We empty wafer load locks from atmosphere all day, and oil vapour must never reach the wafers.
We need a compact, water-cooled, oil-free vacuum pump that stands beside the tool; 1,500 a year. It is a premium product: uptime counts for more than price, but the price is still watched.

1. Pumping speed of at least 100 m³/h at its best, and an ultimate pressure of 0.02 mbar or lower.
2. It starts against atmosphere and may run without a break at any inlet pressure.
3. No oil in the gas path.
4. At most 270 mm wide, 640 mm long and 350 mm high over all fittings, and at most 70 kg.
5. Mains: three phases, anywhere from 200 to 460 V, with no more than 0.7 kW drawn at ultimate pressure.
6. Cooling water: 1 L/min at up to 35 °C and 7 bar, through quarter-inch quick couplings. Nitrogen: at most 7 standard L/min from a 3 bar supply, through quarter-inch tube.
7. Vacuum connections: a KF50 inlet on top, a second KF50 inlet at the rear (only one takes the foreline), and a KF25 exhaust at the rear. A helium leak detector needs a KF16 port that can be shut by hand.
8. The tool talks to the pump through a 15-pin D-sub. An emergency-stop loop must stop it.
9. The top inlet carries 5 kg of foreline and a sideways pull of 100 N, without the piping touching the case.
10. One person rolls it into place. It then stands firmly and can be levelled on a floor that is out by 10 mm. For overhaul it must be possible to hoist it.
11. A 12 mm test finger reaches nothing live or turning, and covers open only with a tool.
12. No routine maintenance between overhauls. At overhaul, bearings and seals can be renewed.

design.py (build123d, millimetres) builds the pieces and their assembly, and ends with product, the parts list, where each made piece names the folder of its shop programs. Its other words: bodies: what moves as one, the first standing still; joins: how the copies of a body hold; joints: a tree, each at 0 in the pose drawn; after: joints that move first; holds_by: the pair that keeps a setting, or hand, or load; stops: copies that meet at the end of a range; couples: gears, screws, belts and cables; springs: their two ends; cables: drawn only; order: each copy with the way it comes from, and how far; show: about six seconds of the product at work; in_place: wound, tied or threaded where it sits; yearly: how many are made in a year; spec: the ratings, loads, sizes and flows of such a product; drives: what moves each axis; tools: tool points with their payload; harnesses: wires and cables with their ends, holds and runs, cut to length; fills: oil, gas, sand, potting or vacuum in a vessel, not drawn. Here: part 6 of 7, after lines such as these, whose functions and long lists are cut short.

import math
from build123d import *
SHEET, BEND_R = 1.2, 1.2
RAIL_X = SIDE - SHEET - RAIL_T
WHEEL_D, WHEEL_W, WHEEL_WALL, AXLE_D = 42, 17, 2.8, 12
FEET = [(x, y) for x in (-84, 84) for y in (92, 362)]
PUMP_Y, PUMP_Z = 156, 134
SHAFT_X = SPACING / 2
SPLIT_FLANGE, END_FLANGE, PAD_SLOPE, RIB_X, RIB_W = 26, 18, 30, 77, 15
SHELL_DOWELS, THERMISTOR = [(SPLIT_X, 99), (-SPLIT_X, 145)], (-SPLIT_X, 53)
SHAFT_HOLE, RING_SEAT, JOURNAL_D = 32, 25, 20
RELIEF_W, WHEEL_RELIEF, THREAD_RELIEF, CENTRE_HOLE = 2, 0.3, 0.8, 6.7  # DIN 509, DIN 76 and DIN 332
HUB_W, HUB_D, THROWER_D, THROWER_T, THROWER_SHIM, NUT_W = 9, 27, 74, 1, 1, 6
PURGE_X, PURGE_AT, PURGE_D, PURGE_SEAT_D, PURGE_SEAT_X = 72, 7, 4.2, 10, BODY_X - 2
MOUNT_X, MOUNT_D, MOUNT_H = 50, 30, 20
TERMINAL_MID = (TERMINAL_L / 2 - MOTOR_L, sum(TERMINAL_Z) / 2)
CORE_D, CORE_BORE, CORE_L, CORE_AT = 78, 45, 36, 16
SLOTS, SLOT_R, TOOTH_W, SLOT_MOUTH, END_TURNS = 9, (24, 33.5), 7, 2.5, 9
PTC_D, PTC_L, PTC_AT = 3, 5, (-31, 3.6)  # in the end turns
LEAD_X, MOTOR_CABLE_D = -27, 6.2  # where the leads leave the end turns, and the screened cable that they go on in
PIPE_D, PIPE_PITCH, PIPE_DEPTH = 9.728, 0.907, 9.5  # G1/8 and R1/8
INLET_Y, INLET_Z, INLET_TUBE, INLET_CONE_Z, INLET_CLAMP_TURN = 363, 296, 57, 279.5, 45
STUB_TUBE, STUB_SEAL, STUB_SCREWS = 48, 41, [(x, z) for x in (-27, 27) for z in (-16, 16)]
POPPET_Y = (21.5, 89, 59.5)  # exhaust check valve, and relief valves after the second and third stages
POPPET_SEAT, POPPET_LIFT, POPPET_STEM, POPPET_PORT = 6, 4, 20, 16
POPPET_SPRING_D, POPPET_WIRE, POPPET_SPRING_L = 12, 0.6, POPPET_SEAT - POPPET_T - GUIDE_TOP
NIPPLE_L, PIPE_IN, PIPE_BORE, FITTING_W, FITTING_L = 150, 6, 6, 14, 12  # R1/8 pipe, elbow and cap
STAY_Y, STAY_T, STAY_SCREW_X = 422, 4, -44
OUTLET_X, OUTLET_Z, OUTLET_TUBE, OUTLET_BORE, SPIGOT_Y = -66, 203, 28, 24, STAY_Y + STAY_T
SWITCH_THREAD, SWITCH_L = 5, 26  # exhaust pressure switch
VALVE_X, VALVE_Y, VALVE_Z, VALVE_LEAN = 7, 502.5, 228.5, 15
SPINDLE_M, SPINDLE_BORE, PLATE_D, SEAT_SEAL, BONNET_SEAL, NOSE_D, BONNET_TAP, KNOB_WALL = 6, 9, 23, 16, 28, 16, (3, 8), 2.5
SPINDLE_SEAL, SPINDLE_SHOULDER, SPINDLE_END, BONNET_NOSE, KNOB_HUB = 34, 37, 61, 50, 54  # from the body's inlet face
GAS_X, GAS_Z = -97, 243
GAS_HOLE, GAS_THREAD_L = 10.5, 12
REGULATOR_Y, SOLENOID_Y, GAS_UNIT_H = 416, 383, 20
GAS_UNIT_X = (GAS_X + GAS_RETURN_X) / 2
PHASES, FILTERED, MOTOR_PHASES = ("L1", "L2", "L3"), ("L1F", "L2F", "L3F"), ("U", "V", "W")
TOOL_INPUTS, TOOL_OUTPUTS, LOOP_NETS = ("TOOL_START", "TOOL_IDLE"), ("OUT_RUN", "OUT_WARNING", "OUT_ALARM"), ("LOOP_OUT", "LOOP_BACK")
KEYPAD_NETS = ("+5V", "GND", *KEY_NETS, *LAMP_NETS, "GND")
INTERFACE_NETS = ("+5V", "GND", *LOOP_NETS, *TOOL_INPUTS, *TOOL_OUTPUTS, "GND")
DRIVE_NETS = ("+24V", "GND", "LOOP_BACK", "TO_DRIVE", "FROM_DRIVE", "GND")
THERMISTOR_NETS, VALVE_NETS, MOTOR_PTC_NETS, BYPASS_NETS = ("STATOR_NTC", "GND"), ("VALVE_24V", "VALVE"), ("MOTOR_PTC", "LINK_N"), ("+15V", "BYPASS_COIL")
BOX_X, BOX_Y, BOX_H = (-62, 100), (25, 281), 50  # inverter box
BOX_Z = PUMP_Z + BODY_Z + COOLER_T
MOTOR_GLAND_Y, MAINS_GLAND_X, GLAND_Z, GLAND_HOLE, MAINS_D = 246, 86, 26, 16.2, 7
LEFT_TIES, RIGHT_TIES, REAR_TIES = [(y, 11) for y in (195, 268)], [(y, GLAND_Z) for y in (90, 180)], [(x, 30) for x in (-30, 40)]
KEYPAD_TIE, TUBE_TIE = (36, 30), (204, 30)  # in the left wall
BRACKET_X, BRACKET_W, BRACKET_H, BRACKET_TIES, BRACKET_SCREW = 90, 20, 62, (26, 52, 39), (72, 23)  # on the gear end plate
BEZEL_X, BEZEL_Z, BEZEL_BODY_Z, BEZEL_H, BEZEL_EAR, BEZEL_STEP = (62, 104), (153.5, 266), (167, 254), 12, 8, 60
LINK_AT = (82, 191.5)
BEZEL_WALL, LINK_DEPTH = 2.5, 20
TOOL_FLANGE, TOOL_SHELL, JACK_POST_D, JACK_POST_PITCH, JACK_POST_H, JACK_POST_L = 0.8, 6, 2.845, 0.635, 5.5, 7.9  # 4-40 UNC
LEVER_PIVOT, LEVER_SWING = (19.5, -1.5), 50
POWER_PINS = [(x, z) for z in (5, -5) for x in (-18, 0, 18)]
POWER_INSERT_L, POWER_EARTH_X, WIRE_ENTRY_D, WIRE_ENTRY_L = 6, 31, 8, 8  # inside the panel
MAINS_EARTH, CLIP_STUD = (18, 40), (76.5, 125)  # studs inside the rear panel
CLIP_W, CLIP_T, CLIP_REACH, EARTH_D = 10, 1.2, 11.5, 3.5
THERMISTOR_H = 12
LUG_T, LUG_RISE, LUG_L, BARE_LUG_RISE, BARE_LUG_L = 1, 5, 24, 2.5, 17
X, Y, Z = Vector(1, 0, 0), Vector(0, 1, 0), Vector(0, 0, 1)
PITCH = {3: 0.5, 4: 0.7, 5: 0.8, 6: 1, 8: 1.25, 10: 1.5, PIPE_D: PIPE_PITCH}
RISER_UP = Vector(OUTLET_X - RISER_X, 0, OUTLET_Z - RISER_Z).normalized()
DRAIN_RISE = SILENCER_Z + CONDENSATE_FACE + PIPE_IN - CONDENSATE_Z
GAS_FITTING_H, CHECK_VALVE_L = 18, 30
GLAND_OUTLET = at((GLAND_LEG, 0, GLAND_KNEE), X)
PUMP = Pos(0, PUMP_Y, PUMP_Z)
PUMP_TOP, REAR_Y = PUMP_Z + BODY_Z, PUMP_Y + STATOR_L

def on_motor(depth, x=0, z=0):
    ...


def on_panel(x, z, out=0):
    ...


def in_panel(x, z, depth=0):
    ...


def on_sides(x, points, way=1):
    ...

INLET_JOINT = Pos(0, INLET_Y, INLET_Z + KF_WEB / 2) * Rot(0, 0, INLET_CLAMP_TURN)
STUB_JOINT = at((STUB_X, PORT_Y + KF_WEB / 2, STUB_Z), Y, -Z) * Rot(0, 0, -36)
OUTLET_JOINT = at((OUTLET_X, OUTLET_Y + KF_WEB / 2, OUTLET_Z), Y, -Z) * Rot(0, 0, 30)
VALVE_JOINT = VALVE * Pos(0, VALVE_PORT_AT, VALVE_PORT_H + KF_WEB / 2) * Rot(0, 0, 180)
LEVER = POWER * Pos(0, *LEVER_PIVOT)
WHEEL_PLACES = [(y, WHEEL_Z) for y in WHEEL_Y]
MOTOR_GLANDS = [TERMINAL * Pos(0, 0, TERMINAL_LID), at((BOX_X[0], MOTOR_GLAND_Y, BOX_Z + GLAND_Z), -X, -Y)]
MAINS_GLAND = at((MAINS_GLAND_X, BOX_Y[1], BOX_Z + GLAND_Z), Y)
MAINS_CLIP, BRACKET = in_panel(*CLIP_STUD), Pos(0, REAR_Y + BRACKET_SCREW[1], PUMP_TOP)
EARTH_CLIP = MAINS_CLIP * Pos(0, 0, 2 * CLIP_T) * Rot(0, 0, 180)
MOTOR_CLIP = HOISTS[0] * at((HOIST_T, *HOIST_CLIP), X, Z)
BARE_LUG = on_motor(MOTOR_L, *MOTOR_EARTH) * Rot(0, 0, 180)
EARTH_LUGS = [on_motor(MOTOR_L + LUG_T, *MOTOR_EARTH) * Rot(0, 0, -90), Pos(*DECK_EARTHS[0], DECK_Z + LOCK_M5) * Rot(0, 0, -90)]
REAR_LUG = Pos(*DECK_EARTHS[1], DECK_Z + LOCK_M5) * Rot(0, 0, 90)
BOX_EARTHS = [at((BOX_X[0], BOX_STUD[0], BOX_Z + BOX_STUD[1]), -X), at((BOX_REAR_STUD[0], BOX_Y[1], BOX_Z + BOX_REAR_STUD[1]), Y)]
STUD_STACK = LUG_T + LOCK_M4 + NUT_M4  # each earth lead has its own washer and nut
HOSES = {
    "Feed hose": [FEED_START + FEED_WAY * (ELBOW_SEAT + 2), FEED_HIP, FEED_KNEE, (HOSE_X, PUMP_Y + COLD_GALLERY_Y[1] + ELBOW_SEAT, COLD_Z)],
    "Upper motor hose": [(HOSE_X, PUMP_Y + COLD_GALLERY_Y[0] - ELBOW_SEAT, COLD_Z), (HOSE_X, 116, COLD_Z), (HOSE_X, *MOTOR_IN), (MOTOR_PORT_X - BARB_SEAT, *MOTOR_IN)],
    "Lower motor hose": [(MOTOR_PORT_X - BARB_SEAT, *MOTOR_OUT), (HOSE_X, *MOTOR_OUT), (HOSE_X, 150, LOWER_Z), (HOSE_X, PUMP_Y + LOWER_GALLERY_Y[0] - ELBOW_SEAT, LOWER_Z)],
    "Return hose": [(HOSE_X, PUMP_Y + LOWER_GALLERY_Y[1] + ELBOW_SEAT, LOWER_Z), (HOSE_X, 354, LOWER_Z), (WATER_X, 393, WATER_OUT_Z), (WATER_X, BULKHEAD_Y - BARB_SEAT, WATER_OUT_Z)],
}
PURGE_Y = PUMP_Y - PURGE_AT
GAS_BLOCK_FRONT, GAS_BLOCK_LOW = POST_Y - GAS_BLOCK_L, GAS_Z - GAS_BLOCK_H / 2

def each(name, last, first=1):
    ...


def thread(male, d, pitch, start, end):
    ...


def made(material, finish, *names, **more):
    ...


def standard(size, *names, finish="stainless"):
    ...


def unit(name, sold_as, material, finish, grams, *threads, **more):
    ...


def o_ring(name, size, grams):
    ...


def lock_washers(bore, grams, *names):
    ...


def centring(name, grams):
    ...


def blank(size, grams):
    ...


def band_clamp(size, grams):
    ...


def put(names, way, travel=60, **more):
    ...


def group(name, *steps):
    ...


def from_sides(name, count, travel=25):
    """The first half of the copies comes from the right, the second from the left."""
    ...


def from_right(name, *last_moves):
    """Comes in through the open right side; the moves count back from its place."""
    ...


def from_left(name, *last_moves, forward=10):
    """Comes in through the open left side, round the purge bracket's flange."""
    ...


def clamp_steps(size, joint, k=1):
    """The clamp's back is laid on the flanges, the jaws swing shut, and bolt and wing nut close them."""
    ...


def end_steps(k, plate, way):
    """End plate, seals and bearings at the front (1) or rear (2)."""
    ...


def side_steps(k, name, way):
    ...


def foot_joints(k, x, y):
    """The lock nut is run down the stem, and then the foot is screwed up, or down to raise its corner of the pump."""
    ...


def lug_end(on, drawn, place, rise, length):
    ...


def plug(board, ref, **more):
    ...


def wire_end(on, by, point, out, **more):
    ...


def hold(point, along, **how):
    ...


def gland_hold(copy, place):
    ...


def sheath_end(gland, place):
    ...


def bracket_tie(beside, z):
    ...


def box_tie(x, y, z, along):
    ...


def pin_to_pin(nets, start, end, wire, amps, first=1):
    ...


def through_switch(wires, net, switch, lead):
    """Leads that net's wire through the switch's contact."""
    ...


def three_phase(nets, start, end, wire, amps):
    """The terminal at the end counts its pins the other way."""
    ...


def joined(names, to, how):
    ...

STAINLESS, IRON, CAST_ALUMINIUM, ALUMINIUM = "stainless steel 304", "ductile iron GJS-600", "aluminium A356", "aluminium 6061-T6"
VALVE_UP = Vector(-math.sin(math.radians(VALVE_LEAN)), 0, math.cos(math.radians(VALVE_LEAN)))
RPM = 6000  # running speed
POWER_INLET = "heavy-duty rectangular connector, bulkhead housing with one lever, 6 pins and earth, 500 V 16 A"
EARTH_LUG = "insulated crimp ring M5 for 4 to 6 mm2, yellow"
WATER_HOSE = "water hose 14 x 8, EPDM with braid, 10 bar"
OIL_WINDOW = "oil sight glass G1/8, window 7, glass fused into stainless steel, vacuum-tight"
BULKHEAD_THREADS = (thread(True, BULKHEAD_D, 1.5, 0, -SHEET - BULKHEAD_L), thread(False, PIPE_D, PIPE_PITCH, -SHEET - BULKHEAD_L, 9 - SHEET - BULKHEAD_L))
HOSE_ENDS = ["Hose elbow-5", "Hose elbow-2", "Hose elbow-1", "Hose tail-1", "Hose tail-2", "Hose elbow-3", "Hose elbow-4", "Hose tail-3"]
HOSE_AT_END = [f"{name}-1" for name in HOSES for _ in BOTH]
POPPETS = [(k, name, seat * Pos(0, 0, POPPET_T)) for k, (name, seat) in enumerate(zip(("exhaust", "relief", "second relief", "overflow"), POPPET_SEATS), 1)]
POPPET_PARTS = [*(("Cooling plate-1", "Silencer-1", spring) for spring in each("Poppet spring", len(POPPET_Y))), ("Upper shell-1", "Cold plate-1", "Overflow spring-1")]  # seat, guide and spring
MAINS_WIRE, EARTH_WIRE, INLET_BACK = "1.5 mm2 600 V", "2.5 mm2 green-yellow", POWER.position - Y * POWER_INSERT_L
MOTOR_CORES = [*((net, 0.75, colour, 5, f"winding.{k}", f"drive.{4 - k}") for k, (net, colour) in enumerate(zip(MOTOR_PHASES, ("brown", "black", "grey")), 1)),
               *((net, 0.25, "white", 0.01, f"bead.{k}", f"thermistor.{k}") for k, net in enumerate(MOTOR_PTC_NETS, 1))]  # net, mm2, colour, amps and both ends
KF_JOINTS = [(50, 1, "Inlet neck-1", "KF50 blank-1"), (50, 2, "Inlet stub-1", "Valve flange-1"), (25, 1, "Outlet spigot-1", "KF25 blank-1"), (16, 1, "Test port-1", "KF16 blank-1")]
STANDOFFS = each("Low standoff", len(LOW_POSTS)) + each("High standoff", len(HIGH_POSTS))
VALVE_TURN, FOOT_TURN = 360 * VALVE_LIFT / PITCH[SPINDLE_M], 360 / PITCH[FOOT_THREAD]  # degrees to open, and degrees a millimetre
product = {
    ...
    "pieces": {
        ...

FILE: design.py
        **made("copper winding", "copper", "Motor winding"),
        **made("cast epoxy", "black plastic", "Motor potting"),
        **made("PEEK", "#b9a889 plastic", "Motor can"),
        **made("PTFE", "white plastic", "Poppet"),
        **made(STAINLESS, "stainless", "Magnet sleeve", "Inlet adapter", "Inlet neck", "Inlet stub", "Riser", "Riser flange", "Outlet spigot", "Outlet stay", "Poppet spring",
               "Overflow spring", "Valve body", "Valve flange", "Valve pipe", "Test port"),
        **made(STAINLESS, "stainless", "Valve spindle", threads=[thread(True, SPINDLE_M, PITCH[SPINDLE_M], SPINDLE_SHOULDER + RELIEF_W, KNOB_HUB)]),
        **made("FR4", "green plastic", "Control board", "Filter board", "Drive board", "Keypad board", "Interface board"),

        # the screws in the pump module, its mounts and the axles go in with thread locker; plugs and fittings with anaerobic thread sealant
        **standard("ISO7380 M3x8", "Terminal screw"),
        **standard("ISO7380 M4x6", "Lid screw", "Slot screw", "Front screw"),
        **standard("ISO7380 M4x8", "Clip screw"),
        **standard("ISO7380 M4x10", "Retainer screw", "Box screw"),
        **standard("ISO7380 M4x12", "Module screw", "Purge block screw"),
        **standard("ISO7380 M5x8", "Panel screw", "Skirt screw", "Lap screw", "Return screw", "Top screw", "Dimple screw", "Purge bracket screw"),
        **standard("ISO7380 M6x16", "Axle screw", "Hub screw", "Lifting screw"),
        **standard("ISO7380 M8x10", "Mount screw", "Bracket screw"),
        **standard("ISO4762 M3x12", "Purge unit screw"),
        **standard("ISO4762 M3x16", "Bonnet screw"),
        **standard("ISO4762 M4x8", "Power inlet screw"),
        **standard("ISO4762 M4x12", "Gear screw", finish="blackened steel"),
        **standard("ISO4762 M4x12", "Bezel screw"),
        **standard("ISO4762 M5x14", "Riser screw", "Stay screw"),
        **standard("ISO4762 M6x20", "Gear cover screw", "Motor screw", "Cold plate screw"),
        **standard("ISO4762 M6x22", "Manifold screw"),
        **standard("ISO4762 M6x25", "Bearing cover screw"),
        **standard("ISO4762 M6x35", "Silencer screw"),
        **standard("ISO4762 M6x80", "Motor bolt"),
        **standard("ISO4762 M8x40", "Shell screw", finish="blackened steel"),
        **standard("ISO4762 M8x50", "End screw", finish="blackened steel"),
        **standard("ISO4017 M5x16", "Stub bolt"),
        **standard("ISO4017 M8x30", "Adapter bolt"),
        **standard("ISO7045 M3x6", "Board screw", "Keypad screw"),
        **standard("ISO7045 M5x8", "Earth screw", finish="zinc steel"),
        **standard("STUD M4x10", "Box stud"),
        **standard("TAPPING 2.9x8", "Interface screw", "Liner screw"),
        **standard("TAPPING 2.9x9.5", "Socket screw"),
        **standard("ISO2338 4x12", "Cover dowel", "Stator pin", finish="bright steel"),
        **standard("ISO2338 8x20", "Shell dowel", "End dowel", finish="bright steel"),
        **standard("ISO4032 M4", "Earth nut", "Box earth nut", "Panel stud nut", "Snap nut"),
        **standard("ISO4035 M10", "Foot nut", finish="zinc steel"),
        **standard("CLINCH M4", "Box nut", "Socket nut", "Front nut", "Slot nut"),
        **standard("CLINCH M5", "Panel nut", "Side nut", "Lap nut", "Liner nut"),
        **standard("STANDOFF M3x8", "Low standoff", "Keypad standoff"),
        **standard("STANDOFF M3x12", "High standoff"),
        **standard("STUD M4x18", "Earth stud", "Panel stud"),
        **standard("BEARING 6204", "Bearing inner", "Bearing outer", finish="bright steel"),

        **unit("Foot", "levelling foot, fixed base M10 x 30, base 32, 150 kg", "zinc steel", "black plastic", 30, thread(True, 10, 1.5, 14, 44)),
        **unit("Anchor nut", "hexagon blind rivet nut M6, small head, grip 3 to 5.5", STAINLESS, "stainless", 4.5, thread(False, 6, 1, -6, -15)),
        **unit("Mount", "anti-vibration mount 30 x 20, M8 stud and M8 tapped hole, chloroprene, 70 Shore A", "rubber CR", "black rubber", 44, thread(False, 8, 1.25, 0, 8), thread(True, 8, 1.25, MOUNT_H, MOUNT_H + 20)),
        **unit("Lip seal", "rotary shaft seal 30 x 40 x 7, FKM, low-friction PTFE-faced lip, 2 bar", "rubber FKM", "black rubber", 10),
        **unit("Sight glass", OIL_WINDOW, STAINLESS, "stainless", 7, thread(True, PIPE_D, PIPE_PITCH, 0, -7)), **unit("Sight glass pane", OIL_WINDOW, "glass", "clear", 0.25),
        **unit("Drain elbow", "street elbow R1/8 male to Rp1/8 female, stainless 316", "stainless steel 316", "stainless", 25,
               thread(True, PIPE_D, PIPE_PITCH, DRAIN_RISE - PIPE_IN - 2, DRAIN_RISE), {**thread(False, PIPE_D, PIPE_PITCH, 0, 0), "from": [0, FITTING_L, 0], "to": [0, FITTING_L - PIPE_IN - 2, 0]}),
        **unit("Drain pipe", f"barrel nipple R1/8 x {NIPPLE_L}, stainless 316", "stainless steel 316", "stainless", 58,
               thread(True, PIPE_D, PIPE_PITCH, PIPE_IN + 2, 0), thread(True, PIPE_D, PIPE_PITCH, NIPPLE_L - PIPE_IN - 2, NIPPLE_L)),
        **unit("Drain cap", "hexagon cap Rp1/8, stainless 316", "stainless steel 316", "stainless", 11, thread(False, PIPE_D, PIPE_PITCH, 0, PIPE_IN + 2)),
        **unit("Purge plug", "screw plug M5 with captive FKM O-ring, stainless, hexagon socket 2.5", STAINLESS, "stainless", 1.8, thread(True, 5, 0.8, 0, -5)),
        **unit("Thrower shim", "shim ring DIN988 20 x 28 x 1", "spring steel", "bright steel", 2.4),
        **unit("Wave spring", "wave spring washer for bearing 6204, 46.6 x 39.2 x 0.8, 225 N", "spring steel", "bright steel", 3.1, flexible=True),  # three times the gas thrust of 75 N
        **unit("Backing spring", "wave spring washer 46.6 x 40.6 x 0.8, five waves, free height 1.9, 500 N", "spring steel", "bright steel", 2.6, flexible=True),
        **unit("Shaft nut", "self-locking slotted shaft nut KM4, M20 x 1", "steel C45", "blackened steel", 19, thread(False, JOURNAL_D, 1, 0, NUT_W)),
        **unit("Diamond pin", "diamond locating pin, straight, shank 8 m6 x 12, head 7.975 x 8, hardened and ground", "tool steel O1", "bright steel", 6.6),
        **unit("Cover diamond pin", "diamond locating pin, straight, shank 4 m6 x 7, head 3.975 x 5, hardened and ground", "tool steel O1", "bright steel", 1),
        **unit("Gear key", "parallel key DIN6885 A 6 x 6 x 12", "steel C45", "bright steel", 3),
        **unit("Motor key", "parallel key DIN6885 A 5 x 5 x 20", "steel C45", "bright steel", 3.7),
        **unit("Hub washer", "shaft-end washer 6.4 x 24 x 4, hardened", "steel C45", "blackened steel", 13),
        **unit("Motor magnet", "ring magnet 39 x 29 x 36, six poles, sintered neodymium N38SH, 150 C", "neodymium", "nickel", 143),
        **unit("Oil plug", "taper screw plug DIN906 R1/8, steel, hexagon socket 5", "mild steel S235", "blackened steel", 3.6, thread(True, PIPE_D, PIPE_PITCH, 0, -8)),
        **unit("Gallery plug", "taper screw plug DIN906 R1/8, stainless, hexagon socket 5", STAINLESS, "stainless", 3.6, thread(True, PIPE_D, PIPE_PITCH, 0, -8)),
        **o_ring("Sump seal", "128 x 2.5", 3.7), **o_ring("Can seal", "50 x 2", 0.9), **o_ring("Jacket seal", "84 x 2", 1.6), **o_ring("Inner jacket seal", "82 x 2", 1.6),
        **o_ring("Cold plate seal", "108 x 2", 2), **o_ring("Cooling plate seal", "136 x 2", 2.5), **o_ring("Manifold seal", "58 x 2", 1.1), **o_ring("Silencer seal", "182 x 2", 3.3),
        **o_ring("Stub seal", "41 x 2", 0.8), **o_ring("Riser seal", "20 x 2", 0.4), **o_ring("Bonnet seal", "28 x 2", 0.6), **o_ring("Spindle seal", "5.5 x 2", 0.14),
        **o_ring("Seat seal", "14.5 x 2", 0.3),  # stretched on its groove's inner wall, so that it lifts with the plate
        **centring("ISO63", 24), **centring("KF50", 18), **centring("KF25", 8), **centring("KF16", 4),
        **band_clamp(50, 95), **band_clamp(25, 40), **band_clamp(16, 30),
        **blank(50, 120), **blank(25, 36), **blank(16, 19),
        **unit("Hose tail", "hose barb fitting G1/8, hose 8 mm, straight, long, brass", "brass", "brass", 17, thread(True, PIPE_D, PIPE_PITCH, 0, -7)),
        **unit("Hose elbow", "short hose elbow R1/8 for 8 mm hose, stainless", "stainless steel 316", "stainless", 15, thread(True, PIPE_D, PIPE_PITCH, 0, -8)),
        **unit("Feed hose", WATER_HOSE + ", 245 long", "rubber EPDM", "black rubber", 31), **unit("Upper motor hose", WATER_HOSE + ", 170 long", "rubber EPDM", "black rubber", 22),
        **unit("Lower motor hose", WATER_HOSE + ", 200 long", "rubber EPDM", "black rubber", 25), **unit("Return hose", WATER_HOSE + ", 115 long", "rubber EPDM", "black rubber", 15),
        **unit("Hose clip", "stepless ear clamp 15.7, band 7 x 0.6, black stainless, closes to 13.2, 20 bar", STAINLESS, "blackened steel", 2, flexible=True),
        **unit("Water inlet", "quick coupling plug 1/4 inch with valve, bulkhead M16 x 1.5, stainless", STAINLESS, "stainless", 70, *BULKHEAD_THREADS),
        **unit("Water outlet", "constant-flow valve 1 L/min with quick coupling socket 1/4 inch, bulkhead M16 x 1.5, stainless", STAINLESS, "stainless", 270, *BULKHEAD_THREADS),
        **unit("Bulkhead nut", "lock nut M16 x 1.5, nickel-plated brass", "brass", "nickel", 4, thread(False, 16, 1.5, 0, 4)),
        **unit("Gland nut", "lock nut M16 x 1.5, nickel-plated brass", "brass", "nickel", 4, thread(False, 16, 1.5, 0, 4)),
        **unit("Motor gland", "cable gland M16 x 1.5, nickel-plated brass, for screened cable", "brass", "nickel", 22, thread(True, 16, 1.5, 0, -8)),
        **unit("Elbow gland", "elbow cable gland M16 x 1.5, 90 degrees, nickel-plated brass, for screened cable", "brass", "nickel", 60, thread(True, 16, 1.5, 0, -8)),
        **unit("Lead liner", "PTFE tube 7 x 5, 12 long", "PTFE", "white plastic", 0.5),
        **unit("Motor cable clip", "P-clip 6 mm, 10 wide, M4, heat-stabilised nylon, to 125 C", "PA6", "black plastic", 0.6),
        **unit("Nitrogen inlet", "tube adapter G1/8, thread 12 long, with 1/4 inch compression fitting and quick-connect stem, stainless", "stainless steel 316", "stainless", 60, thread(True, PIPE_D, PIPE_PITCH, 0, -GAS_THREAD_L)),
        **unit("Purge regulator", "miniature manifold regulator with port seals, preset 0.5 bar", "aluminium", "aluminium", 25),
        **unit("Purge solenoid", "miniature manifold solenoid valve 2/2 with port seals, 24 V 2 W", "PBT-GF30", "black plastic", 30),
        **unit("Purge check valve", "check valve M5 with push-in outlet, 4 mm tube", "brass", "nickel", 12, thread(True, 5, 0.8, 0, -4)),
        **unit("Purge fitting", "push-in fitting M5 with fixed orifice 0.7, 4 mm tube", "brass", "nickel", 5, thread(True, 5, 0.8, 0, -4)),
        **unit("Earth lug", EARTH_LUG, "copper", "tin", 2), **unit("Earth lug sleeve", EARTH_LUG, "PVC", "#e3c31e plastic", 0.8),
        **unit("Bare lug", "bare crimp ring M5 for 2.5 mm2, tinned", "copper", "tin", 2),
        **lock_washers(5.3, 0.25, "Earth washer", "Skirt washer", "Top washer", "Dimple washer"),
        **lock_washers(4.3, 0.14, "Stud washer", "Snap washer", "Slot washer", "Front washer"),
        **unit("Mains gland", "cable gland M16 x 1.5, nickel-plated brass", "brass", "nickel", 22, thread(True, 16, 1.5, 0, -8)),
        **unit("Mains clip", "nylon P-clip 7 mm, 10 wide, M4, black", "PA6", "black plastic", 0.7),
        **unit("Earth clip", "nylon P-clip 3.5 mm, 10 wide, M4, black", "PA6", "black plastic", 0.5),
        **unit("Stator thermistor", "screw-in NTC thermistor probe M4, 10 kohm, to 150 C, with two PTFE leads", STAINLESS, "stainless", 3, thread(True, 4, 0.7, 0, -6)),
        **unit("Motor thermistor", "PTC winding thermistor DIN44081, 140 C, in a polyester shrink sleeve for 2.5 kV, with two leads", "PET", "white plastic", 0.1),
        **unit("Exhaust switch", "miniature pressure switch M5 with FKM seal, stainless, opens at 0.5 bar, 24 V 0.5 A, to 120 C, with two PTFE leads", STAINLESS, "stainless", 22, thread(True, SWITCH_THREAD, 0.8, 0, -5)),
        **unit("Power module", "rectifier and six-switch IGBT power module FP15R12W1T4, 1200 V 15 A, with thermistor", "PBT-GF30", "black plastic", 24),
        **unit("Power inlet", POWER_INLET, "aluminium A380", "nickel", 150), **unit("Power inlet seal", POWER_INLET, "rubber NBR", "black rubber", 3),
        **unit("Power inlet lever", POWER_INLET, STAINLESS, "stainless", 20),
        **unit("Link socket", "XLR panel socket, D size, 6 poles", "zinc", "nickel", 25),
        **unit("Link plug", "XLR cable plug, 6 poles, linked, with strap", "zinc", "black plastic", 30),
        **unit("Tool port", "D-sub 15 panel socket, straight solder pins", "zinc steel", "nickel", 9),
        **unit("Jack post", "D-sub jack post 4-40 UNC, shank 7.9", "brass", "nickel", 1, thread(True, JACK_POST_D, JACK_POST_PITCH, 0, -JACK_POST_L), thread(False, JACK_POST_D, JACK_POST_PITCH, JACK_POST_H, 1)),
        **unit("Jack post nut", "hexagon nut 4-40 UNC, small pattern", "brass", "nickel", 0.2, thread(False, JACK_POST_D, JACK_POST_PITCH, 0, 1.6)),
        **unit("Snap stud", "earthing snap stud 10 mm, M4", "brass", "nickel", 3, thread(True, 4, 0.7, 0, -7)),
    },
    "bodies": {
        "frame": ["Deck-1"],
        "drive rotor": ["Drive rotor-1", "Gear key-1", "Timing gear-1", *each("Spacer", 2), *(f"{name}-{k}" for name in ("Labyrinth ring", "Bearing inner", "Shaft nut") for k in (1, 3)),
                        "Motor key-1", "Motor hub-1", "Motor magnet-1", "Magnet sleeve-1", "Hub washer-1", "Hub screw-1"],
        "driven rotor": ["Driven rotor-1", "Gear key-2", "Gear hub-1", "Gear ring-1", *each("Gear screw", 4), *each("Thrower spacer", 2), *each("Oil thrower", 2), *each("Thrower shim", 2),
                         *(f"{name}-{k}" for name in ("Labyrinth ring", "Bearing inner", "Shaft nut") for k in (2, 4))],
        **{f"{name} poppet": [f"Poppet-{k}"] for k, name, _ in POPPETS},
        "valve spindle": ["Valve spindle-1", "Seat seal-1", "Spindle seal-1", "Valve knob-1"],
        "connector lever": ["Power inlet lever-1"],
        **{f"{name.lower()} {k}": [f"{name}-{k}"] for name in ("Wheel", "Foot", "Foot nut") for k in range(1, 5)},
    },
    "joins": [
        *joined(each("Rail", 2) + each("Foot boss", 4), "Deck-1", "weld"),  # MAG stitch welds
        *joined(["Riser flange-1", "Outlet spigot-1"], "Riser-1", "weld"), ["Outlet stay-1", "Outlet spigot-1", "weld"],  # TIG
        *joined(["Valve pipe-1", "Test port-1"], "Valve body-1", "weld"), ["Valve flange-1", "Valve pipe-1", "weld"], ["Inlet neck-1", "Inlet adapter-1", "weld"],  # TIG
        *joined(["Shell dowel-1", *each("End dowel", 2), *each("Diamond pin", 3)], "Lower shell-1", "press"), *joined(["Cover dowel-1", "Cover diamond pin-1"], "Bearing cover-1", "press"), ["Stator pin-1", "Motor housing-1", "press"],
        *joined(each("Labyrinth ring", 4), ["Drive rotor-1", "Driven rotor-1"] * 2, "press"),
        *joined(each("Lip seal", 4), ["End plate-1"] * 2 + ["Gear end plate-1"] * 2, "press"), ["Lead liner-1", "Motor housing-1", "press"],
        *joined(["Motor hub-1", "Magnet sleeve-1"], "Motor magnet-1", "glue"),
        ["Valve knob-1", "Valve spindle-1", "press"],  # on a knurl
        ["Motor core-1", "Motor sleeve-1", "press"],  # the sleeve is shrunk on hot
        # the cast resin itself bonds the motor's stator
        *joined([*each("End insulator", 2), *each("Slot liner", SLOTS), "Motor potting-1"], "Motor core-1", "glue"), *joined(["Motor winding-1", "Motor sleeve-1"], "Motor potting-1", "glue"),
        *joined([*each("Slot liner", SLOTS), *each("Phase separator", SLOTS), "Motor thermistor-1"], "Motor winding-1", "glue"),
        *joined(HOSE_ENDS, HOSE_AT_END, "press"), *joined(each("Hose clip", 8), HOSE_AT_END, "crimp"),  # the hoses are pushed over barbs, which are drawn smooth
        ["Power module-1", "Drive board-1", "solder"], ["Tool port-1", "Interface board-1", "solder"],
        # nuts, studs and standoffs are self-clinching: the sheet flows into an undercut, which isn't drawn
        *joined(each("Box nut", 4) + STANDOFFS + each("Box stud", 2), "Inverter box-1", "press"),
        *joined(each("Panel nut", 3) + each("Socket nut", 6) + each("Panel stud", 2) + ["Earth stud-1"], "Rear panel-1", "press"),
        *(join for nut in ("Front nut", "Side nut", "Lap nut") for join in joined(each(nut, 4), ["Right cover-1"] * 2 + ["Left cover-1"] * 2, "press")),
        *joined(each("Liner nut", 4) + each("Keypad standoff", 3), "Liner-1", "press"), *joined(each("Slot nut", 2), "Top plate-1", "press"),
        *joined([*each("Lamp lens", 6), "Keypad overlay-1", "Top cover-1"], "Keypad plate-1", "glue"),
        ["Barrier-1", "Inverter box-1", "glue"], ["Foam mat-1", "Deck-1", "glue"],
        ["Link plug-1", "Link socket-1", "press"],  # plugged in, and held by the socket's latch
        *([jaw, flange, "clamp"] for size, k, *flanges in KF_JOINTS for jaw in each(f"KF{size} clamp jaw", 2 * k, 2 * k - 1) for flange in flanges),
        *joined(each("Anchor nut", 2), each("Rail", 2), "crimp"),
    ],
    "joints": [
        {"name": "drive rotor", "type": "hinge", "on": "frame", "moves": "drive rotor", "at": [SHAFT_X, PUMP_Y, PUMP_Z], "axis": [0, 1, 0]},
        {"name": "driven rotor", "type": "hinge", "on": "frame", "moves": "driven rotor", "at": [-SHAFT_X, PUMP_Y, PUMP_Z], "axis": [0, 1, 0]},
        *({"name": f"{name} valve", "type": "slide", "on": "frame", "moves": f"{name} poppet", "at": list(back.position), "axis": list(back.z_axis.direction), "range": [0, POPPET_LIFT], "holds_by": "load"}
          for _, name, back in POPPETS),
        {"name": "test valve", "type": "screw", "on": "frame", "moves": "valve spindle", "at": [VALVE_X, VALVE_Y + BONNET_NOSE, VALVE_Z], "axis": [0, 1, 0], "pitch": PITCH[6], "range": [0, VALVE_TURN]},
        {"name": "connector lever", "type": "hinge", "on": "frame", "moves": "connector lever", "at": list(LEVER.position), "axis": [1, 0, 0], "range": [0, LEVER_SWING], "holds_by": "hand"},  # it snaps over the pegs of the installer's plug
        *({"name": f"wheel {k}", "type": "hinge", "on": "frame", "moves": f"wheel {k}", "at": list(place.position), "axis": [1, 0, 0]} for k, place in enumerate(on_sides(RAIL_X - WHEEL_W / 2, WHEEL_PLACES), 1)),
        *(joint for k, (x, y) in enumerate(FEET, 1) for joint in foot_joints(k, x, y)),
    ],
    "stops": [
        *({"joint": f"{name} valve", "at": end, "between": [f"Poppet-{k}", stop]} for (k, name, _), parts in zip(POPPETS, POPPET_PARTS) for end, stop in zip((0, POPPET_LIFT), parts)),
        {"joint": "test valve", "at": 0, "between": ["Valve spindle-1", "Valve body-1"]}, {"joint": "test valve", "at": VALVE_TURN, "between": ["Valve spindle-1", "Valve bonnet-1"]},
    ],
    "couples": [{"follows": "driven rotor", "drive": "drive rotor", "ratio": -1, "between": ["Gear ring-1", "Timing gear-1"]}],
    "springs": [
        {"copy": spring, "from": ["frame", list((back * Pos(0, 0, POPPET_SPRING_L)).position)], "to": [f"{name} poppet", list(back.position)]} for (_, name, back), (*_, spring) in zip(POPPETS, POPPET_PARTS)
    ],
    # Supplies and loads:
    #   200 to 460 V, three phases, 6 A: power inlet, mains leads, filter board (8 A fuses, varistors, choke, charging resistors and their bypass relay), mains link, drive board (link capacitors), power module
    #   bypass relay's coil, 15 V 30 mA: drive board, bypass lead, filter board
    #   motor, 1.6 N m, 5 A: power module, drive board, one sheathed cable whose screen is earthed in both glands; two of its cores serve the thermistor
    #   24 V 0.3 A from the drive board's flyback: signal link, control board (5 V, 3.3 V); keypad loom; rear loom to purge solenoid, stator thermistor, exhaust switch and interface board
    #   stop loop, 24 V: control board, rear loom, exhaust switch, interface board, loop lead, link plug, and back to the relay that feeds the gate drivers
    #   earth, by wire all the way: power inlet, stud inside the rear panel, inverter box (inverter earth), motor housing (bonding lead);
    #   the base is bonded to that stud (panel earth) and to the motor housing (earth lead), and the covers to the base by toothed washers
    "harnesses": [
        {"name": "Inlet earth", "after": "Power inlet screw-1",
         "ends": {"inlet": wire_end("Power inlet-1", "ferrule", INLET_BACK + X * POWER_EARTH_X, -Y), "stud": wire_end("Panel stud-1", "ring M4", in_panel(*MAINS_EARTH).position, (0.87, 0, 0.5), row=list(-Y))},
         "runs": [["inlet", 65, [58, 428, 62], [42, 442, 49], "stud"]],
         "wires": [["PE", "inlet.1", "stud.1", EARTH_WIRE]]},
        {"name": "Panel earth", "after": "Earth screw-3",
         "ends": {"stud": wire_end("Panel stud-1", "ring M4", in_panel(*MAINS_EARTH, STUD_STACK).position, X, row=list(-Y)), "base": lug_end("Earth screw-3", "Bare lug-2", REAR_LUG, BARE_LUG_RISE, BARE_LUG_L)},
         "runs": [["stud", 54, [55, 443, 37], "base"]],
         "wires": [["PE", "stud.1", "base.1", EARTH_WIRE]]},
        {"name": "Inverter earth", "after": "Panel stud nut-2",
         "ends": {"stud": wire_end("Panel stud-1", "ring M4", in_panel(*MAINS_EARTH, 2 * STUD_STACK).position, (0.98, 0, 0.2), row=list(-Y)),
                  "box": wire_end("Box stud-2", "ring M4", BOX_EARTHS[1].position, (0.94, 0, -0.34), row=list(Y))},
         "holds": {"clip": hold((EARTH_CLIP * Pos(CLIP_REACH, 0, EARTH_D / 2 + CLIP_T)).position, Z, by="Earth clip-1"), "bracket": bracket_tie(-SHEET - 2, BRACKET_TIES[2])},
         "runs": [["stud", 130, [58, 424, 48], [66, 418, 76], "clip", 150, [70, 432, 200], "bracket", 110, [92, 305, 216], "box"]],
         "wires": [["PE", "stud.1", "box.1", EARTH_WIRE]]},
        {"name": "Earth lead", "after": "Mount screw-1",
         "ends": {"motor": lug_end("Earth screw-1", "Earth lug sleeve-1", EARTH_LUGS[0], LUG_RISE, LUG_L), "base": lug_end("Earth screw-2", "Earth lug sleeve-2", EARTH_LUGS[1], LUG_RISE, LUG_L)},
         "runs": [{"via": ["motor", 0, [-3, 20, 138], [-13, 20, 114.5], [-29, 20, 95], [-46, 19, 83], [-66, 17, 62], [-69, 22, 38], "base"], "dressed": True}],
         "wires": [["PE", "motor.1", "base.1", "4 mm2 green-yellow"]]},
        {"name": "Bonding lead", "after": "Box screw-1",
         "ends": {"motor": lug_end("Earth screw-1", "Bare lug-1", BARE_LUG, BARE_LUG_RISE, BARE_LUG_L),
                  "box": {"on": "Box stud-1", "by": "ring M4", "at": list(BOX_EARTHS[0].position), "out": [0, -0.5, -0.87], "row": [-1, 0, 0]}},
         "runs": [["motor", 105, [-32, 28, 180], [-56, 45, 184], [-68, 62, 207], "box"]],
         "wires": [["PE", "motor.1", "box.1", "2.5 mm2 green-yellow"]]},
        {"name": "Mains leads", "after": "Mains clip-1",
         "ends": {"inlet": wire_end("Power inlet-1", "ferrule", INLET_BACK + Vector(0, WIRE_ENTRY_L, POWER_PINS[0][1]), -Y, row=list(X), pitch=POWER_PINS[2][0], after="Power inlet screw-1"),
                  "filter": plug("Filter", "J1", out=list(X))},
         "holds": {"sleeve start": hold((74, 436, 80), (0.9, 0.3, 0.3)), "clip": hold((MAINS_CLIP * Pos(CLIP_REACH, 0, MAINS_D / 2 + CLIP_T)).position, Z, by="Mains clip-1"),
                   "bracket": bracket_tie(MAINS_D / 2, BRACKET_TIES[0]), "gland": gland_hold("Mains gland-1", MAINS_GLAND),
                   **{f"tie {k}": box_tie(BOX_X[1] - SHEET - MAINS_D / 2, y, z, Y) for k, (y, z) in enumerate(RIGHT_TIES, 1)}},
         "runs": [["inlet", 64, [31, 437, 75], [48, 430, 76], "sleeve start"], {"via": ["sleeve start", 51, "clip", 130, "bracket", 84, "gland", 119, "tie 2", 91, "tie 1"], "cover": "sleeve"}, ["tie 1", 50, "filter"]],
         "wires": three_phase(PHASES, "inlet", "filter", MAINS_WIRE, 6)},
        {"name": "Mains link", "after": "Board screw-1", "ends": {"filter": plug("Filter", "J2", out=list(Y)), "drive": plug("Drive", "J1", out=list(-Y))},
         "runs": [["filter", 29, "drive"]], "wires": three_phase(FILTERED, "filter", "drive", MAINS_WIRE, 6)},
        {"name": "Signal link", "after": "Board screw-1", "ends": {"control": plug("Control", "J4"), "drive": plug("Drive", "J3")},
         "runs": [["control", 40, "drive"]], "wires": pin_to_pin(DRIVE_NETS, "control", "drive", "AWG24 black", 0.3)},
        {"name": "Bypass lead", "after": "Board screw-1", "ends": {"drive": plug("Drive", "J6"), "filter": plug("Filter", "J3")},
         "runs": [["drive", 100, "filter"]], "wires": pin_to_pin(BYPASS_NETS, "drive", "filter", "AWG22 600 V red", 0.03)},
        {"name": "Motor leads", "after": "Gland nut-2",
         "ends": {"winding": wire_end("Motor winding-1", "lead", on_motor(CORE_AT + CORE_L + END_TURNS, LEAD_X, TERMINAL_MID[1]).position, (-0.87, -0.5, 0), row=list(Z), pitch=1),
                  "bead": wire_end("Motor thermistor-1", "lead", on_motor(CORE_AT + CORE_L + END_TURNS, *PTC_AT).position, (-0.8, -0.6, 0), row=list(Z), pitch=1),
                  "motor end": sheath_end("Motor gland-1", MOTOR_GLANDS[0]), "box end": sheath_end("Elbow gland-1", MOTOR_GLANDS[1] * GLAND_OUTLET),
                  "drive": plug("Drive", "J2", out=list(-X)), "thermistor": plug("Drive", "J4", fitted_in_place=True)},
         "holds": {"terminal box": hold((-30, 44, 139.5), (-0.87, 0.5, 0)), "motor gland": gland_hold("Motor gland-1", MOTOR_GLANDS[0]), "box gland": gland_hold("Elbow gland-1", MOTOR_GLANDS[1] * GLAND_OUTLET),
                   "clip": hold((MOTOR_CLIP * Pos(CLIP_REACH, 0, MOTOR_CABLE_D / 2 + CLIP_T)).position, Y, by="Motor cable clip-1"), "fork": hold((MOTOR_GLANDS[1] * Pos(0, 0, -9)).position, X)},
         "runs": [["winding", 44, [-12, 34.2, 140.5], "terminal box"], ["bead", 39, [-12, 34.7, 137.5], "terminal box"], ["terminal box", 24, [-42, 50.5, 139.5], "motor end"],
                  ["motor end", 10, "motor gland", 150, [-91, 56, 148], [-101, 68, 171], [-99, 92, 211], "clip", 100, "box gland", 10, "box end"],
                  ["box end", 32, "fork"], ["fork", 21, "drive"], ["fork", 40, "thermistor"]],
         "cables": [{"kind": "3x0.75+2x0.25 screened silicone cable 600 V", "d": MOTOR_CABLE_D, "from": "motor end", "to": "box end",
                     "cores": [[net, str(k), str(k), f"{colour} {size} mm2", amps] for k, (net, size, colour, amps, _, _) in enumerate(MOTOR_CORES, 1)]}],
         "wires": [[net, a, b, f"{size} mm2 PTFE 600 V {colour}", amps] for k, (net, size, colour, amps, start, end) in enumerate(MOTOR_CORES, 1)
                   for a, b in ((start, f"motor end.{k}"), (f"box end.{k}", end))]},
        {"name": "Keypad loom", "after": "Board screw-1", "ends": {"keypad": plug("Keypad", "J1"), "control": plug("Control", "J1")},
         "holds": {"sleeve start": hold((-22, 13, 207), (0.27, 0, -1)), "tie": box_tie(BOX_X[0] - 4, *KEYPAD_TIE, Y)},
         "runs": [["keypad", 25.5, "sleeve start"],
                  {"via": ["sleeve start", 315, [-14.5, 12, 177], [-13, 12, 152], [-17.5, 12, 126], [-30, 12, 105], [-47, 12, 93], [-70, 13, 96], [-84, 14, 130], [-78, 14, 205],
                           "tie", 70, [-78, 58, 240], [-92, 58, 230], "control"], "cover": "sleeve"}],
         "wires": pin_to_pin(KEYPAD_NETS, "keypad", "control", "AWG20 black", 0.1)},
        {"name": "Rear loom", "after": "Panel screw-1",
         "ends": {"pump": plug("Control", "J2"), "control": plug("Control", "J3"), "interface": plug("Interface", "J1"),
                  "sensor": wire_end("Stator thermistor-1", "lead", (PUMP * Pos(*THERMISTOR, SPLIT_FLANGE + THERMISTOR_H)).position, Z, row=list(X), pitch=1.2),
                  "exhaust": wire_end("Exhaust switch-1", "lead", (OUTLET_X, STAY_Y - SWITCH_L, OUTLET_Z), -Y, row=list(X), pitch=3),
                  "valve": wire_end("Purge solenoid-1", "lead", (GAS_UNIT_X, SOLENOID_Y - 6.5, GAS_BLOCK_LOW - 15), -Y, row=list(X), pitch=3)},
         "holds": {"plugs": hold((-80, 156, BOX_Z + 12), (0.2, 1, 0)), **{f"left {k}": box_tie(BOX_X[0] - 3, y, z, Y) for k, (y, z) in enumerate(LEFT_TIES, 1)},
                   **{f"rear {k}": box_tie(x, BOX_Y[1] + 2.5, z, X) for k, (x, z) in enumerate(REAR_TIES, 1)}, "bracket": bracket_tie(-SHEET - 2.5, BRACKET_TIES[1])},
         "runs": [["pump", 60, [-85, 126, 220], "plugs"], ["control", 34, "plugs"], ["left 1", 85, [-88, 218, 212], "sensor"], ["left 2", 120, "valve"], ["left 2", 135, [-70, 345, 218], "exhaust"],
                  {"via": ["plugs", 43, "left 1", 74, "left 2", 55, "rear 1", 71, "rear 2", 115, "bracket", 115, [76, 402, 238], [72, 412, 208], [88, 428, 216], "interface"], "cover": "braid"}],
         "wires": [*pin_to_pin(VALVE_NETS, "pump", "valve", "AWG24 red", 0.1), *pin_to_pin(THERMISTOR_NETS, "pump", "sensor", "AWG24 PTFE white", 0.01, first=3),
                   *through_switch(pin_to_pin(INTERFACE_NETS, "control", "interface", "AWG26 black", 0.1), LOOP_NETS[0], "exhaust", "AWG26 PTFE red")]},
        {"name": "Loop lead", "after": "Interface screw-1",
         "ends": {"board": plug("Interface", "J2"), "socket": wire_end("Link socket-1", "solder", on_panel(*LINK_AT, BEZEL_H - LINK_DEPTH).position, -Y, row=list(X), pitch=6)},
         "runs": [["board", 40, "socket"]], "wires": pin_to_pin(LOOP_NETS, "board", "socket", "AWG26 red", 0.1)},
        {"name": "Purge tube", "after": "Panel screw-1",
         "ends": {"valve": wire_end("Purge check valve-1", "fitting", (GAS_X, GAS_BLOCK_FRONT - CHECK_VALVE_L, GAS_Z), -Y),
                  "plate": wire_end("Purge fitting-1", "fitting", (-PURGE_X, PURGE_Y, PUMP_TOP + GAS_FITTING_H), Z)},
         "holds": {"tie": box_tie(BOX_X[0] - 2, *TUBE_TIE, Y)}, "runs": [["valve", 145, [-82, 250, 249], "tie", 72, "plate"]],
         "cables": [{"kind": "PU hose 4x2.5", "d": 4, "from": "valve", "to": "plate"}]},
    ],
    "fills": [{"in": cover, "of": "perfluoropolyether oil", "litres": litres} for cover, litres in (("Gear cover-1", 0.025), ("Bearing cover-1", 0.015))],
    # rated at 5 A, peak at 10 A; with the overflow and relief valves the gas takes 1.3 N m at most, at any inlet pressure, and seals and gears about 0.25
    "drives": [{"joint": "drive rotor", "by": ["Motor winding-1", "Motor magnet-1"], "rated": 1.6, "peak": 3.2, "speed": 6 * RPM, "brake": False}],
    "tools": [{"on": "Inlet neck-1", "at": [0, INLET_Y, INLET_Z], "payload_kg": 5}],
    "order": [
        group("base", put("Deck-1", Z), *from_sides("Rail", 2), put(each("Foot boss", 4), Z, 20),
              *(step for k in range(1, 5) for step in (group(f"wheel {k}", put(f"Axle-{k}", Z), put(f"Wheel-{k}", X if k < 3 else -X, 25)), put(f"@wheel {k}", -Z))),
              *from_sides("Axle screw", 4), *from_sides("Anchor nut", 2),
              *(step for k in range(1, 5) for step in (group(f"foot {k}", put(f"Foot-{k}", Z), put(f"Foot nut-{k}", Z, 30)), put(f"@foot {k}", -Z, 35))),
              put("Foam mat-1", Z), put("Earth washer-4", Z), put(["Earth lug-2", "Earth lug sleeve-2"], Z), put("Earth washer-2", Z), put("Earth screw-2", Z)),
        group("motor rotor", put("Motor hub-1", Y), put("Motor magnet-1", Y, 40), put("Magnet sleeve-1", Y, 40)),
        group("motor stator", put("Motor core-1", Y), put("End insulator-1", Y, 5), put("End insulator-2", -Y, 5), put(each("Slot liner", SLOTS), Y, 45), {"put": ["Motor winding-1"], "in_place": "wound"},
              put([*each("Phase separator", SLOTS), "Motor thermistor-1"], -Y), put("Motor sleeve-1", Y, 70), {"put": ["Motor potting-1"], "in_place": "poured"},
              put("Jacket seal-1", Y, 10), put("Inner jacket seal-1", -Y, 10)),
        group("motor", put("Motor housing-1", Y), put("@motor stator", Y, 70), put(["Stator pin-1", "Lead liner-1"], -X, 40), put("Gallery plug-1", Z, 15),
              group("terminal lid", put("Terminal lid-1", X), put("Motor gland-1", -X, 15), put("Gland nut-1", X, 15)), put("@terminal lid", -X, 20), put(each("Terminal screw", 4), -X, 15),
              put("Bare lug-1", -Y, 10), put(["Earth lug-1", "Earth lug sleeve-1"], -Y, 10), put("Earth washer-1", -Y, 10), put("Earth screw-1", -Y, 15)),
        group("cold plate", put("Cold plate-1", Z), put("Cold plate seal-1", -Z, 5), put("Gallery plug-2", -Y, 15), put(each("Hose elbow", 2), -X, 15)),
        group("cooling plate", put("Cooling plate-1", Z), put("Cooling plate seal-1", Z, 5), put("Gallery plug-3", -Y, 15), put(each("Hose elbow", 4, 3), -X, 15)),
        group("silencer", put("Silencer-1", Z), put("Silencer seal-1", Z, 5), put(each("Poppet spring", len(POPPET_Y)), Z, 35), put(each("Poppet", len(POPPET_Y)), Z, 35)),
        group("manifold", put("Manifold-1", Z), put("Manifold seal-1", -Z, 5), group("stub", put("Inlet stub-1", Y), put("Stub seal-1", -Y, 5)), put("@stub", Y, 20),
              *({"put": [f"Stub bolt-{k}"], "path": [[0, 16.5, 0], [x, 0, z]]} for k, (x, z) in enumerate(STUB_SCREWS, 1))),
        group("riser", put("Riser-1", Z), put("Riser flange-1", -Y, 10), put("Outlet spigot-1", RISER_UP, 30), put("Outlet stay-1", -Y, 10), put(["Riser seal-1", "Exhaust switch-1"], -Y, 10)),
        group("reducer", put("Inlet adapter-1", Z), put("Inlet neck-1", Z, 15)),

        group("module", put("Lower shell-1", Z), put(["Shell dowel-1", "Diamond pin-3"], Z, 25),
              group("rotors", put("Drive rotor-1", Z), put("Driven rotor-1", -X), put("Stator gasket-1", Y, 280)), put("@rotors", Z, 110),
              put("Upper shell-1", Z, 80), put(each("Shell screw", 8), Z), put("Stator thermistor-1", Z), *end_steps(1, "End plate-1", -Y), *end_steps(2, "Gear end plate-1", Y),
              *from_sides("Purge plug", 2, 10), put("Purge fitting-1", Z, 10),
              put("Lifting plate-1", -X, 10), put(each("Lifting screw", 2), -X, 20), put("Lifting plate-2", X, 10), put(each("Lifting screw", 4, 3), X, 20),
              put(each("Gear key", 2), X, 6), put("Timing gear-1", Y, 30), put("Gear hub-1", Y, 30), put("Gear ring-1", Y, 30),
              put(each("Shaft nut", 4, 3), Y, 15), put(each("Shaft nut", 2), -Y, 70), put(each("Gear screw", 4), Y, 20),
              group("gear cover", put("Gear cover-1", Y), put("Sump seal-2", -Y, 5), put("Oil plug-2", Y, 15), put(["Sight glass-1", "Sight glass pane-1"], Y, 15)), put("@gear cover", Y), put(each("Gear cover screw", 6), Y),
              group("bearing cover", put("Bearing cover-1", Y), put(["Cover dowel-1", "Cover diamond pin-1"], Y, 15), put("Sump seal-1", Y, 5), put(["Oil plug-1", "Can seal-1"], -Y, 15)), put("@bearing cover", -Y, 90), put(each("Bearing cover screw", 6), -Y),
              put("Motor key-1", X, 10), put("@motor rotor", -Y), put("Hub washer-1", -Y, 10), put("Hub screw-1", -Y, 20), put("Motor can-1", -Y, 80),
              put("@motor", -Y, 80), put(each("Motor bolt", 2), -Y, 90), put(each("Motor screw", 2), -Y, 25), put(each("Hose tail", 2), -X, 15),
              put("@cooling plate", -Z), put("@silencer", -Z), put(each("Silencer screw", 6), -Z), put("Poppet-4", Z, 30), put("Overflow spring-1", Z, 30), put("@cold plate", Z), put(each("Cold plate screw", 4), Z),
              put("@manifold", Z), put(each("Manifold screw", 4), Z, 80), put(each("Mount", 4), -Z), put("@riser", Y, 120), put(each("Riser screw", 2), Y, 110), put("Stay screw-1", Y, 20),
              put(["ISO63 ring-1", "ISO63 seal-1"], Z, 10), put("@reducer", Z, 20), put(each("Adapter bolt", 4), Z)),
        put("@base", Z), put("@module", Z, 100), put(each("Mount screw", 4), -Z, 15), {"put": ["Cable bracket-1"], "path": [[8, 0, 0], [0, 0, 110]]}, put("Bracket screw-1", Z, 20),
        put("Drain elbow-1", -Z, 30), put("Drain pipe-1", Y, 20), put("Drain cap-1", Y, 15), put("Motor cable clip-1", X, 10), put("Clip screw-1", X, 15),
        group("inverter box", put("Inverter box-1", Z), put(each("Box nut", 2), -X, 5), put(each("Box nut", 4, 3), X, 5), put(STANDOFFS, -Z, 15),
              put("Barrier-1", -Y, 10), put("Box stud-1", X, 15), put("Box stud-2", -Y, 15)),
        put("@inverter box", Z), put(each("Box screw", 4), Z), put("Stud washer-1", -X, 15), put("Box earth nut-1", -X, 15),
        group("drive", put("Drive board-1", Z), put("Power module-1", -Z, 10)), put("@drive", Z), put(each("Module screw", 2), Z),
        put(["Control board-1", "Filter board-1"], Z), put(each("Board screw", len(STANDOFFS)), Z),
        put("Elbow gland-1", -X, 15), put("Gland nut-2", X, 10), put("Mains gland-1", Y, 15), put("Gland nut-3", -Y, 10),
        group("purge set", put("Purge block-1", Z), put(["Purge regulator-1", "Purge solenoid-1"], -Z, 10), put(each("Purge unit screw", 4), -Z, 30), put(["Purge check valve-1", "Purge plug-3"], -Y, 40)),
        group("rear panel", put("Rear panel-1", Y), put([*each("Panel nut", 2), *each("Socket nut", 6), "Earth stud-1"], -Y, 25), put(each("Panel stud", 2), Y, 20), put("Panel nut-3", -Z, 5),
              put(["Power inlet-1", "Power inlet seal-1", "Power inlet lever-1"], Y, 15), put(each("Power inlet screw", 4), Y, 50), put("Earth nut-1", Y, 25), put("Stud washer-3", -Y, 20), put("Panel stud nut-1", -Y, 20),
              put("Purge bracket-1", -Y, 20), put("Purge bracket screw-1", Y, 15), put("@purge set", -Y, 20), put([*each("Purge block screw", 2), "Nitrogen inlet-1"], Y, 15)),
        put("@rear panel", Y, 130), put(each("Panel screw", 2), -Z, 12),
        put(["Water inlet-1", "Water outlet-1"], Y, 15), *(from_left(name, Y * -9, Z * rise) for name, rise in (("Bulkhead nut-1", -5), ("Bulkhead nut-2", 25), ("Hose tail-3", 25))),
        from_left("Hose elbow-5", Y * -8.2, Z * -5),  # the coupling is turned onto it before the nut is tightened
        *(from_right(name, Z * 30) for name in ("Earth washer-5", "Bare lug-2", "Earth washer-3", "Earth screw-3")),
        *(from_right(name, Y * -lift, Z * 20) for name, lift in (("Mains clip-1", 18), ("Earth clip-1", 15), ("Panel stud nut-4", 13))),
        *(from_right(name, Y * -18, Z * 20) for name in ("Stud washer-4", "Panel stud nut-2", "Stud washer-5", "Panel stud nut-3")),
        *(from_right(name, Y * 10, Z * -5) for name in ("Stud washer-2", "Box earth nut-2")),
        put([f"{name}-1" for name in HOSES], -X, 90), {"put": each("Hose clip", 8), "in_place": "threaded"}, put("Inverter lid-1", Z, 30), *from_sides("Lid screw", 4),
        group("right cover", *side_steps(1, "Right cover", X), put("Snap stud-1", -Y, 10), put("Snap washer-1", Y, 10), put("Snap nut-1", Y, 10)), put("@right cover", X, 100),
        group("left cover", *side_steps(2, "Left cover", -X)), put("@left cover", -X, 100),
        put("Right rear cover-1", X), put("Left rear cover-1", -X), *from_sides("Skirt washer", 8), *from_sides("Skirt screw", 8), *from_sides("Lap screw", 4), put(each("Return screw", 4), Y, 15),
        group("top plate", put("Top plate-1", Z), put(each("Slot nut", 2), -Z, 5)), {"put": ["@top plate"], "path": [[0, 0, 14], [0, 200, 0]]}, put("Top washer-1", Z, 15), put("Top screw-1", Z, 15),
        {"put": ["Slot cover-1"], "path": [[0, 0, 10], [0, -30, 0], [0, 0, 40]]}, put(each("Slot washer", 2), Z, 15), put(each("Slot screw", 2), Z, 15),
        group("liner", put("Liner-1", Z), put(each("Liner nut", 2), -X, 5), put(each("Liner nut", 4, 3), X, 5), put(each("Keypad standoff", 3), Y, 10), put("Keypad board-1", -Y, 10), put(each("Keypad screw", 3), -Y, 10)),
        group("keypad", put("Keypad plate-1", Y), put("Keypad overlay-1", -Y, 10), put(each("Lamp lens", 6), Y, 10)),
        group("top cover", put("Top cover-1", Z), put("@keypad", Y, 10), put("Key mat-1", Y, 10), put("@liner", -Z), put(each("Liner screw", 4), -Z, 15)),
        put("@top cover", Z), *from_sides("Dimple washer", 4), *from_sides("Dimple screw", 4),
        put("Front cover-1", -Y), put(each("Front washer", 4), -Y, 15), put(each("Front screw", 4), -Y, 15),
        put(["KF50 ring-1", "KF50 seal-1"], Z, 10), put("KF50 blank-1", Z, 10), *clamp_steps(50, INLET_JOINT),
        group("bonnet", put("Valve spindle-1", Y), put("Seat seal-1", -Y, 5), put("Spindle seal-1", Y, 30), put("Valve bonnet-1", Y, 35), put("Bonnet seal-1", -Y, 30),
              put("Valve knob-1", Y, 25)),
        group("test valve", put("Valve body-1", Y), put("Valve pipe-1", -Y, 10), put("Test port-1", VALVE_UP, 10), put("Valve flange-1", -Y, 15), put("@bonnet", Y, 30), put(each("Bonnet screw", 4), Y, 45),
              put(["KF16 ring-1", "KF16 seal-1"], VALVE_UP, 10), put("KF16 blank-1", VALVE_UP, 10), *clamp_steps(16, VALVE_JOINT)),
        put(["KF50 ring-2", "KF50 seal-2"], Y, 10), put("@test valve", Y, 20), *clamp_steps(50, STUB_JOINT, 2),
        put(["KF25 ring-1", "KF25 seal-1"], Y, 10), put("KF25 blank-1", Y, 10), *clamp_steps(25, OUTLET_JOINT),
        group("interface", put("Interface bezel-1", Y), put(["Link socket-1", "Tool port-1"], Y, 30), put(each("Socket screw", 2) + each("Jack post", 2), Y, 15), put(each("Jack post nut", 2), -Y, 15),
              put("Interface board-1", -Y, 15), put(each("Interface screw", 2), -Y, 15)),
        put("@interface", Y, 30), put(each("Bezel screw", 2), Y, 20), put("Link plug-1", Y, 25),
    ],
    "show": [
        {"move": {"connector lever": LEVER_SWING, "test valve": VALVE_TURN}, "seconds": 1},
        {"move": {"drive rotor": 540, "overflow valve": POPPET_LIFT, "relief valve": POPPET_LIFT, "second relief valve": POPPET_LIFT, "exhaust valve": POPPET_LIFT}, "seconds": 1.5, "steady": True},
        {"move": {"drive rotor": 1260, "overflow valve": 0, "relief valve": 0, "second relief valve": 0, "exhaust valve": 1}, "seconds": 2, "steady": True},
        {"move": {"drive rotor": 1440, "exhaust valve": 0}, "seconds": 0.5, "steady": True},
        {"move": {"connector lever": 0, "test valve": 0}, "seconds": 1},
    ],
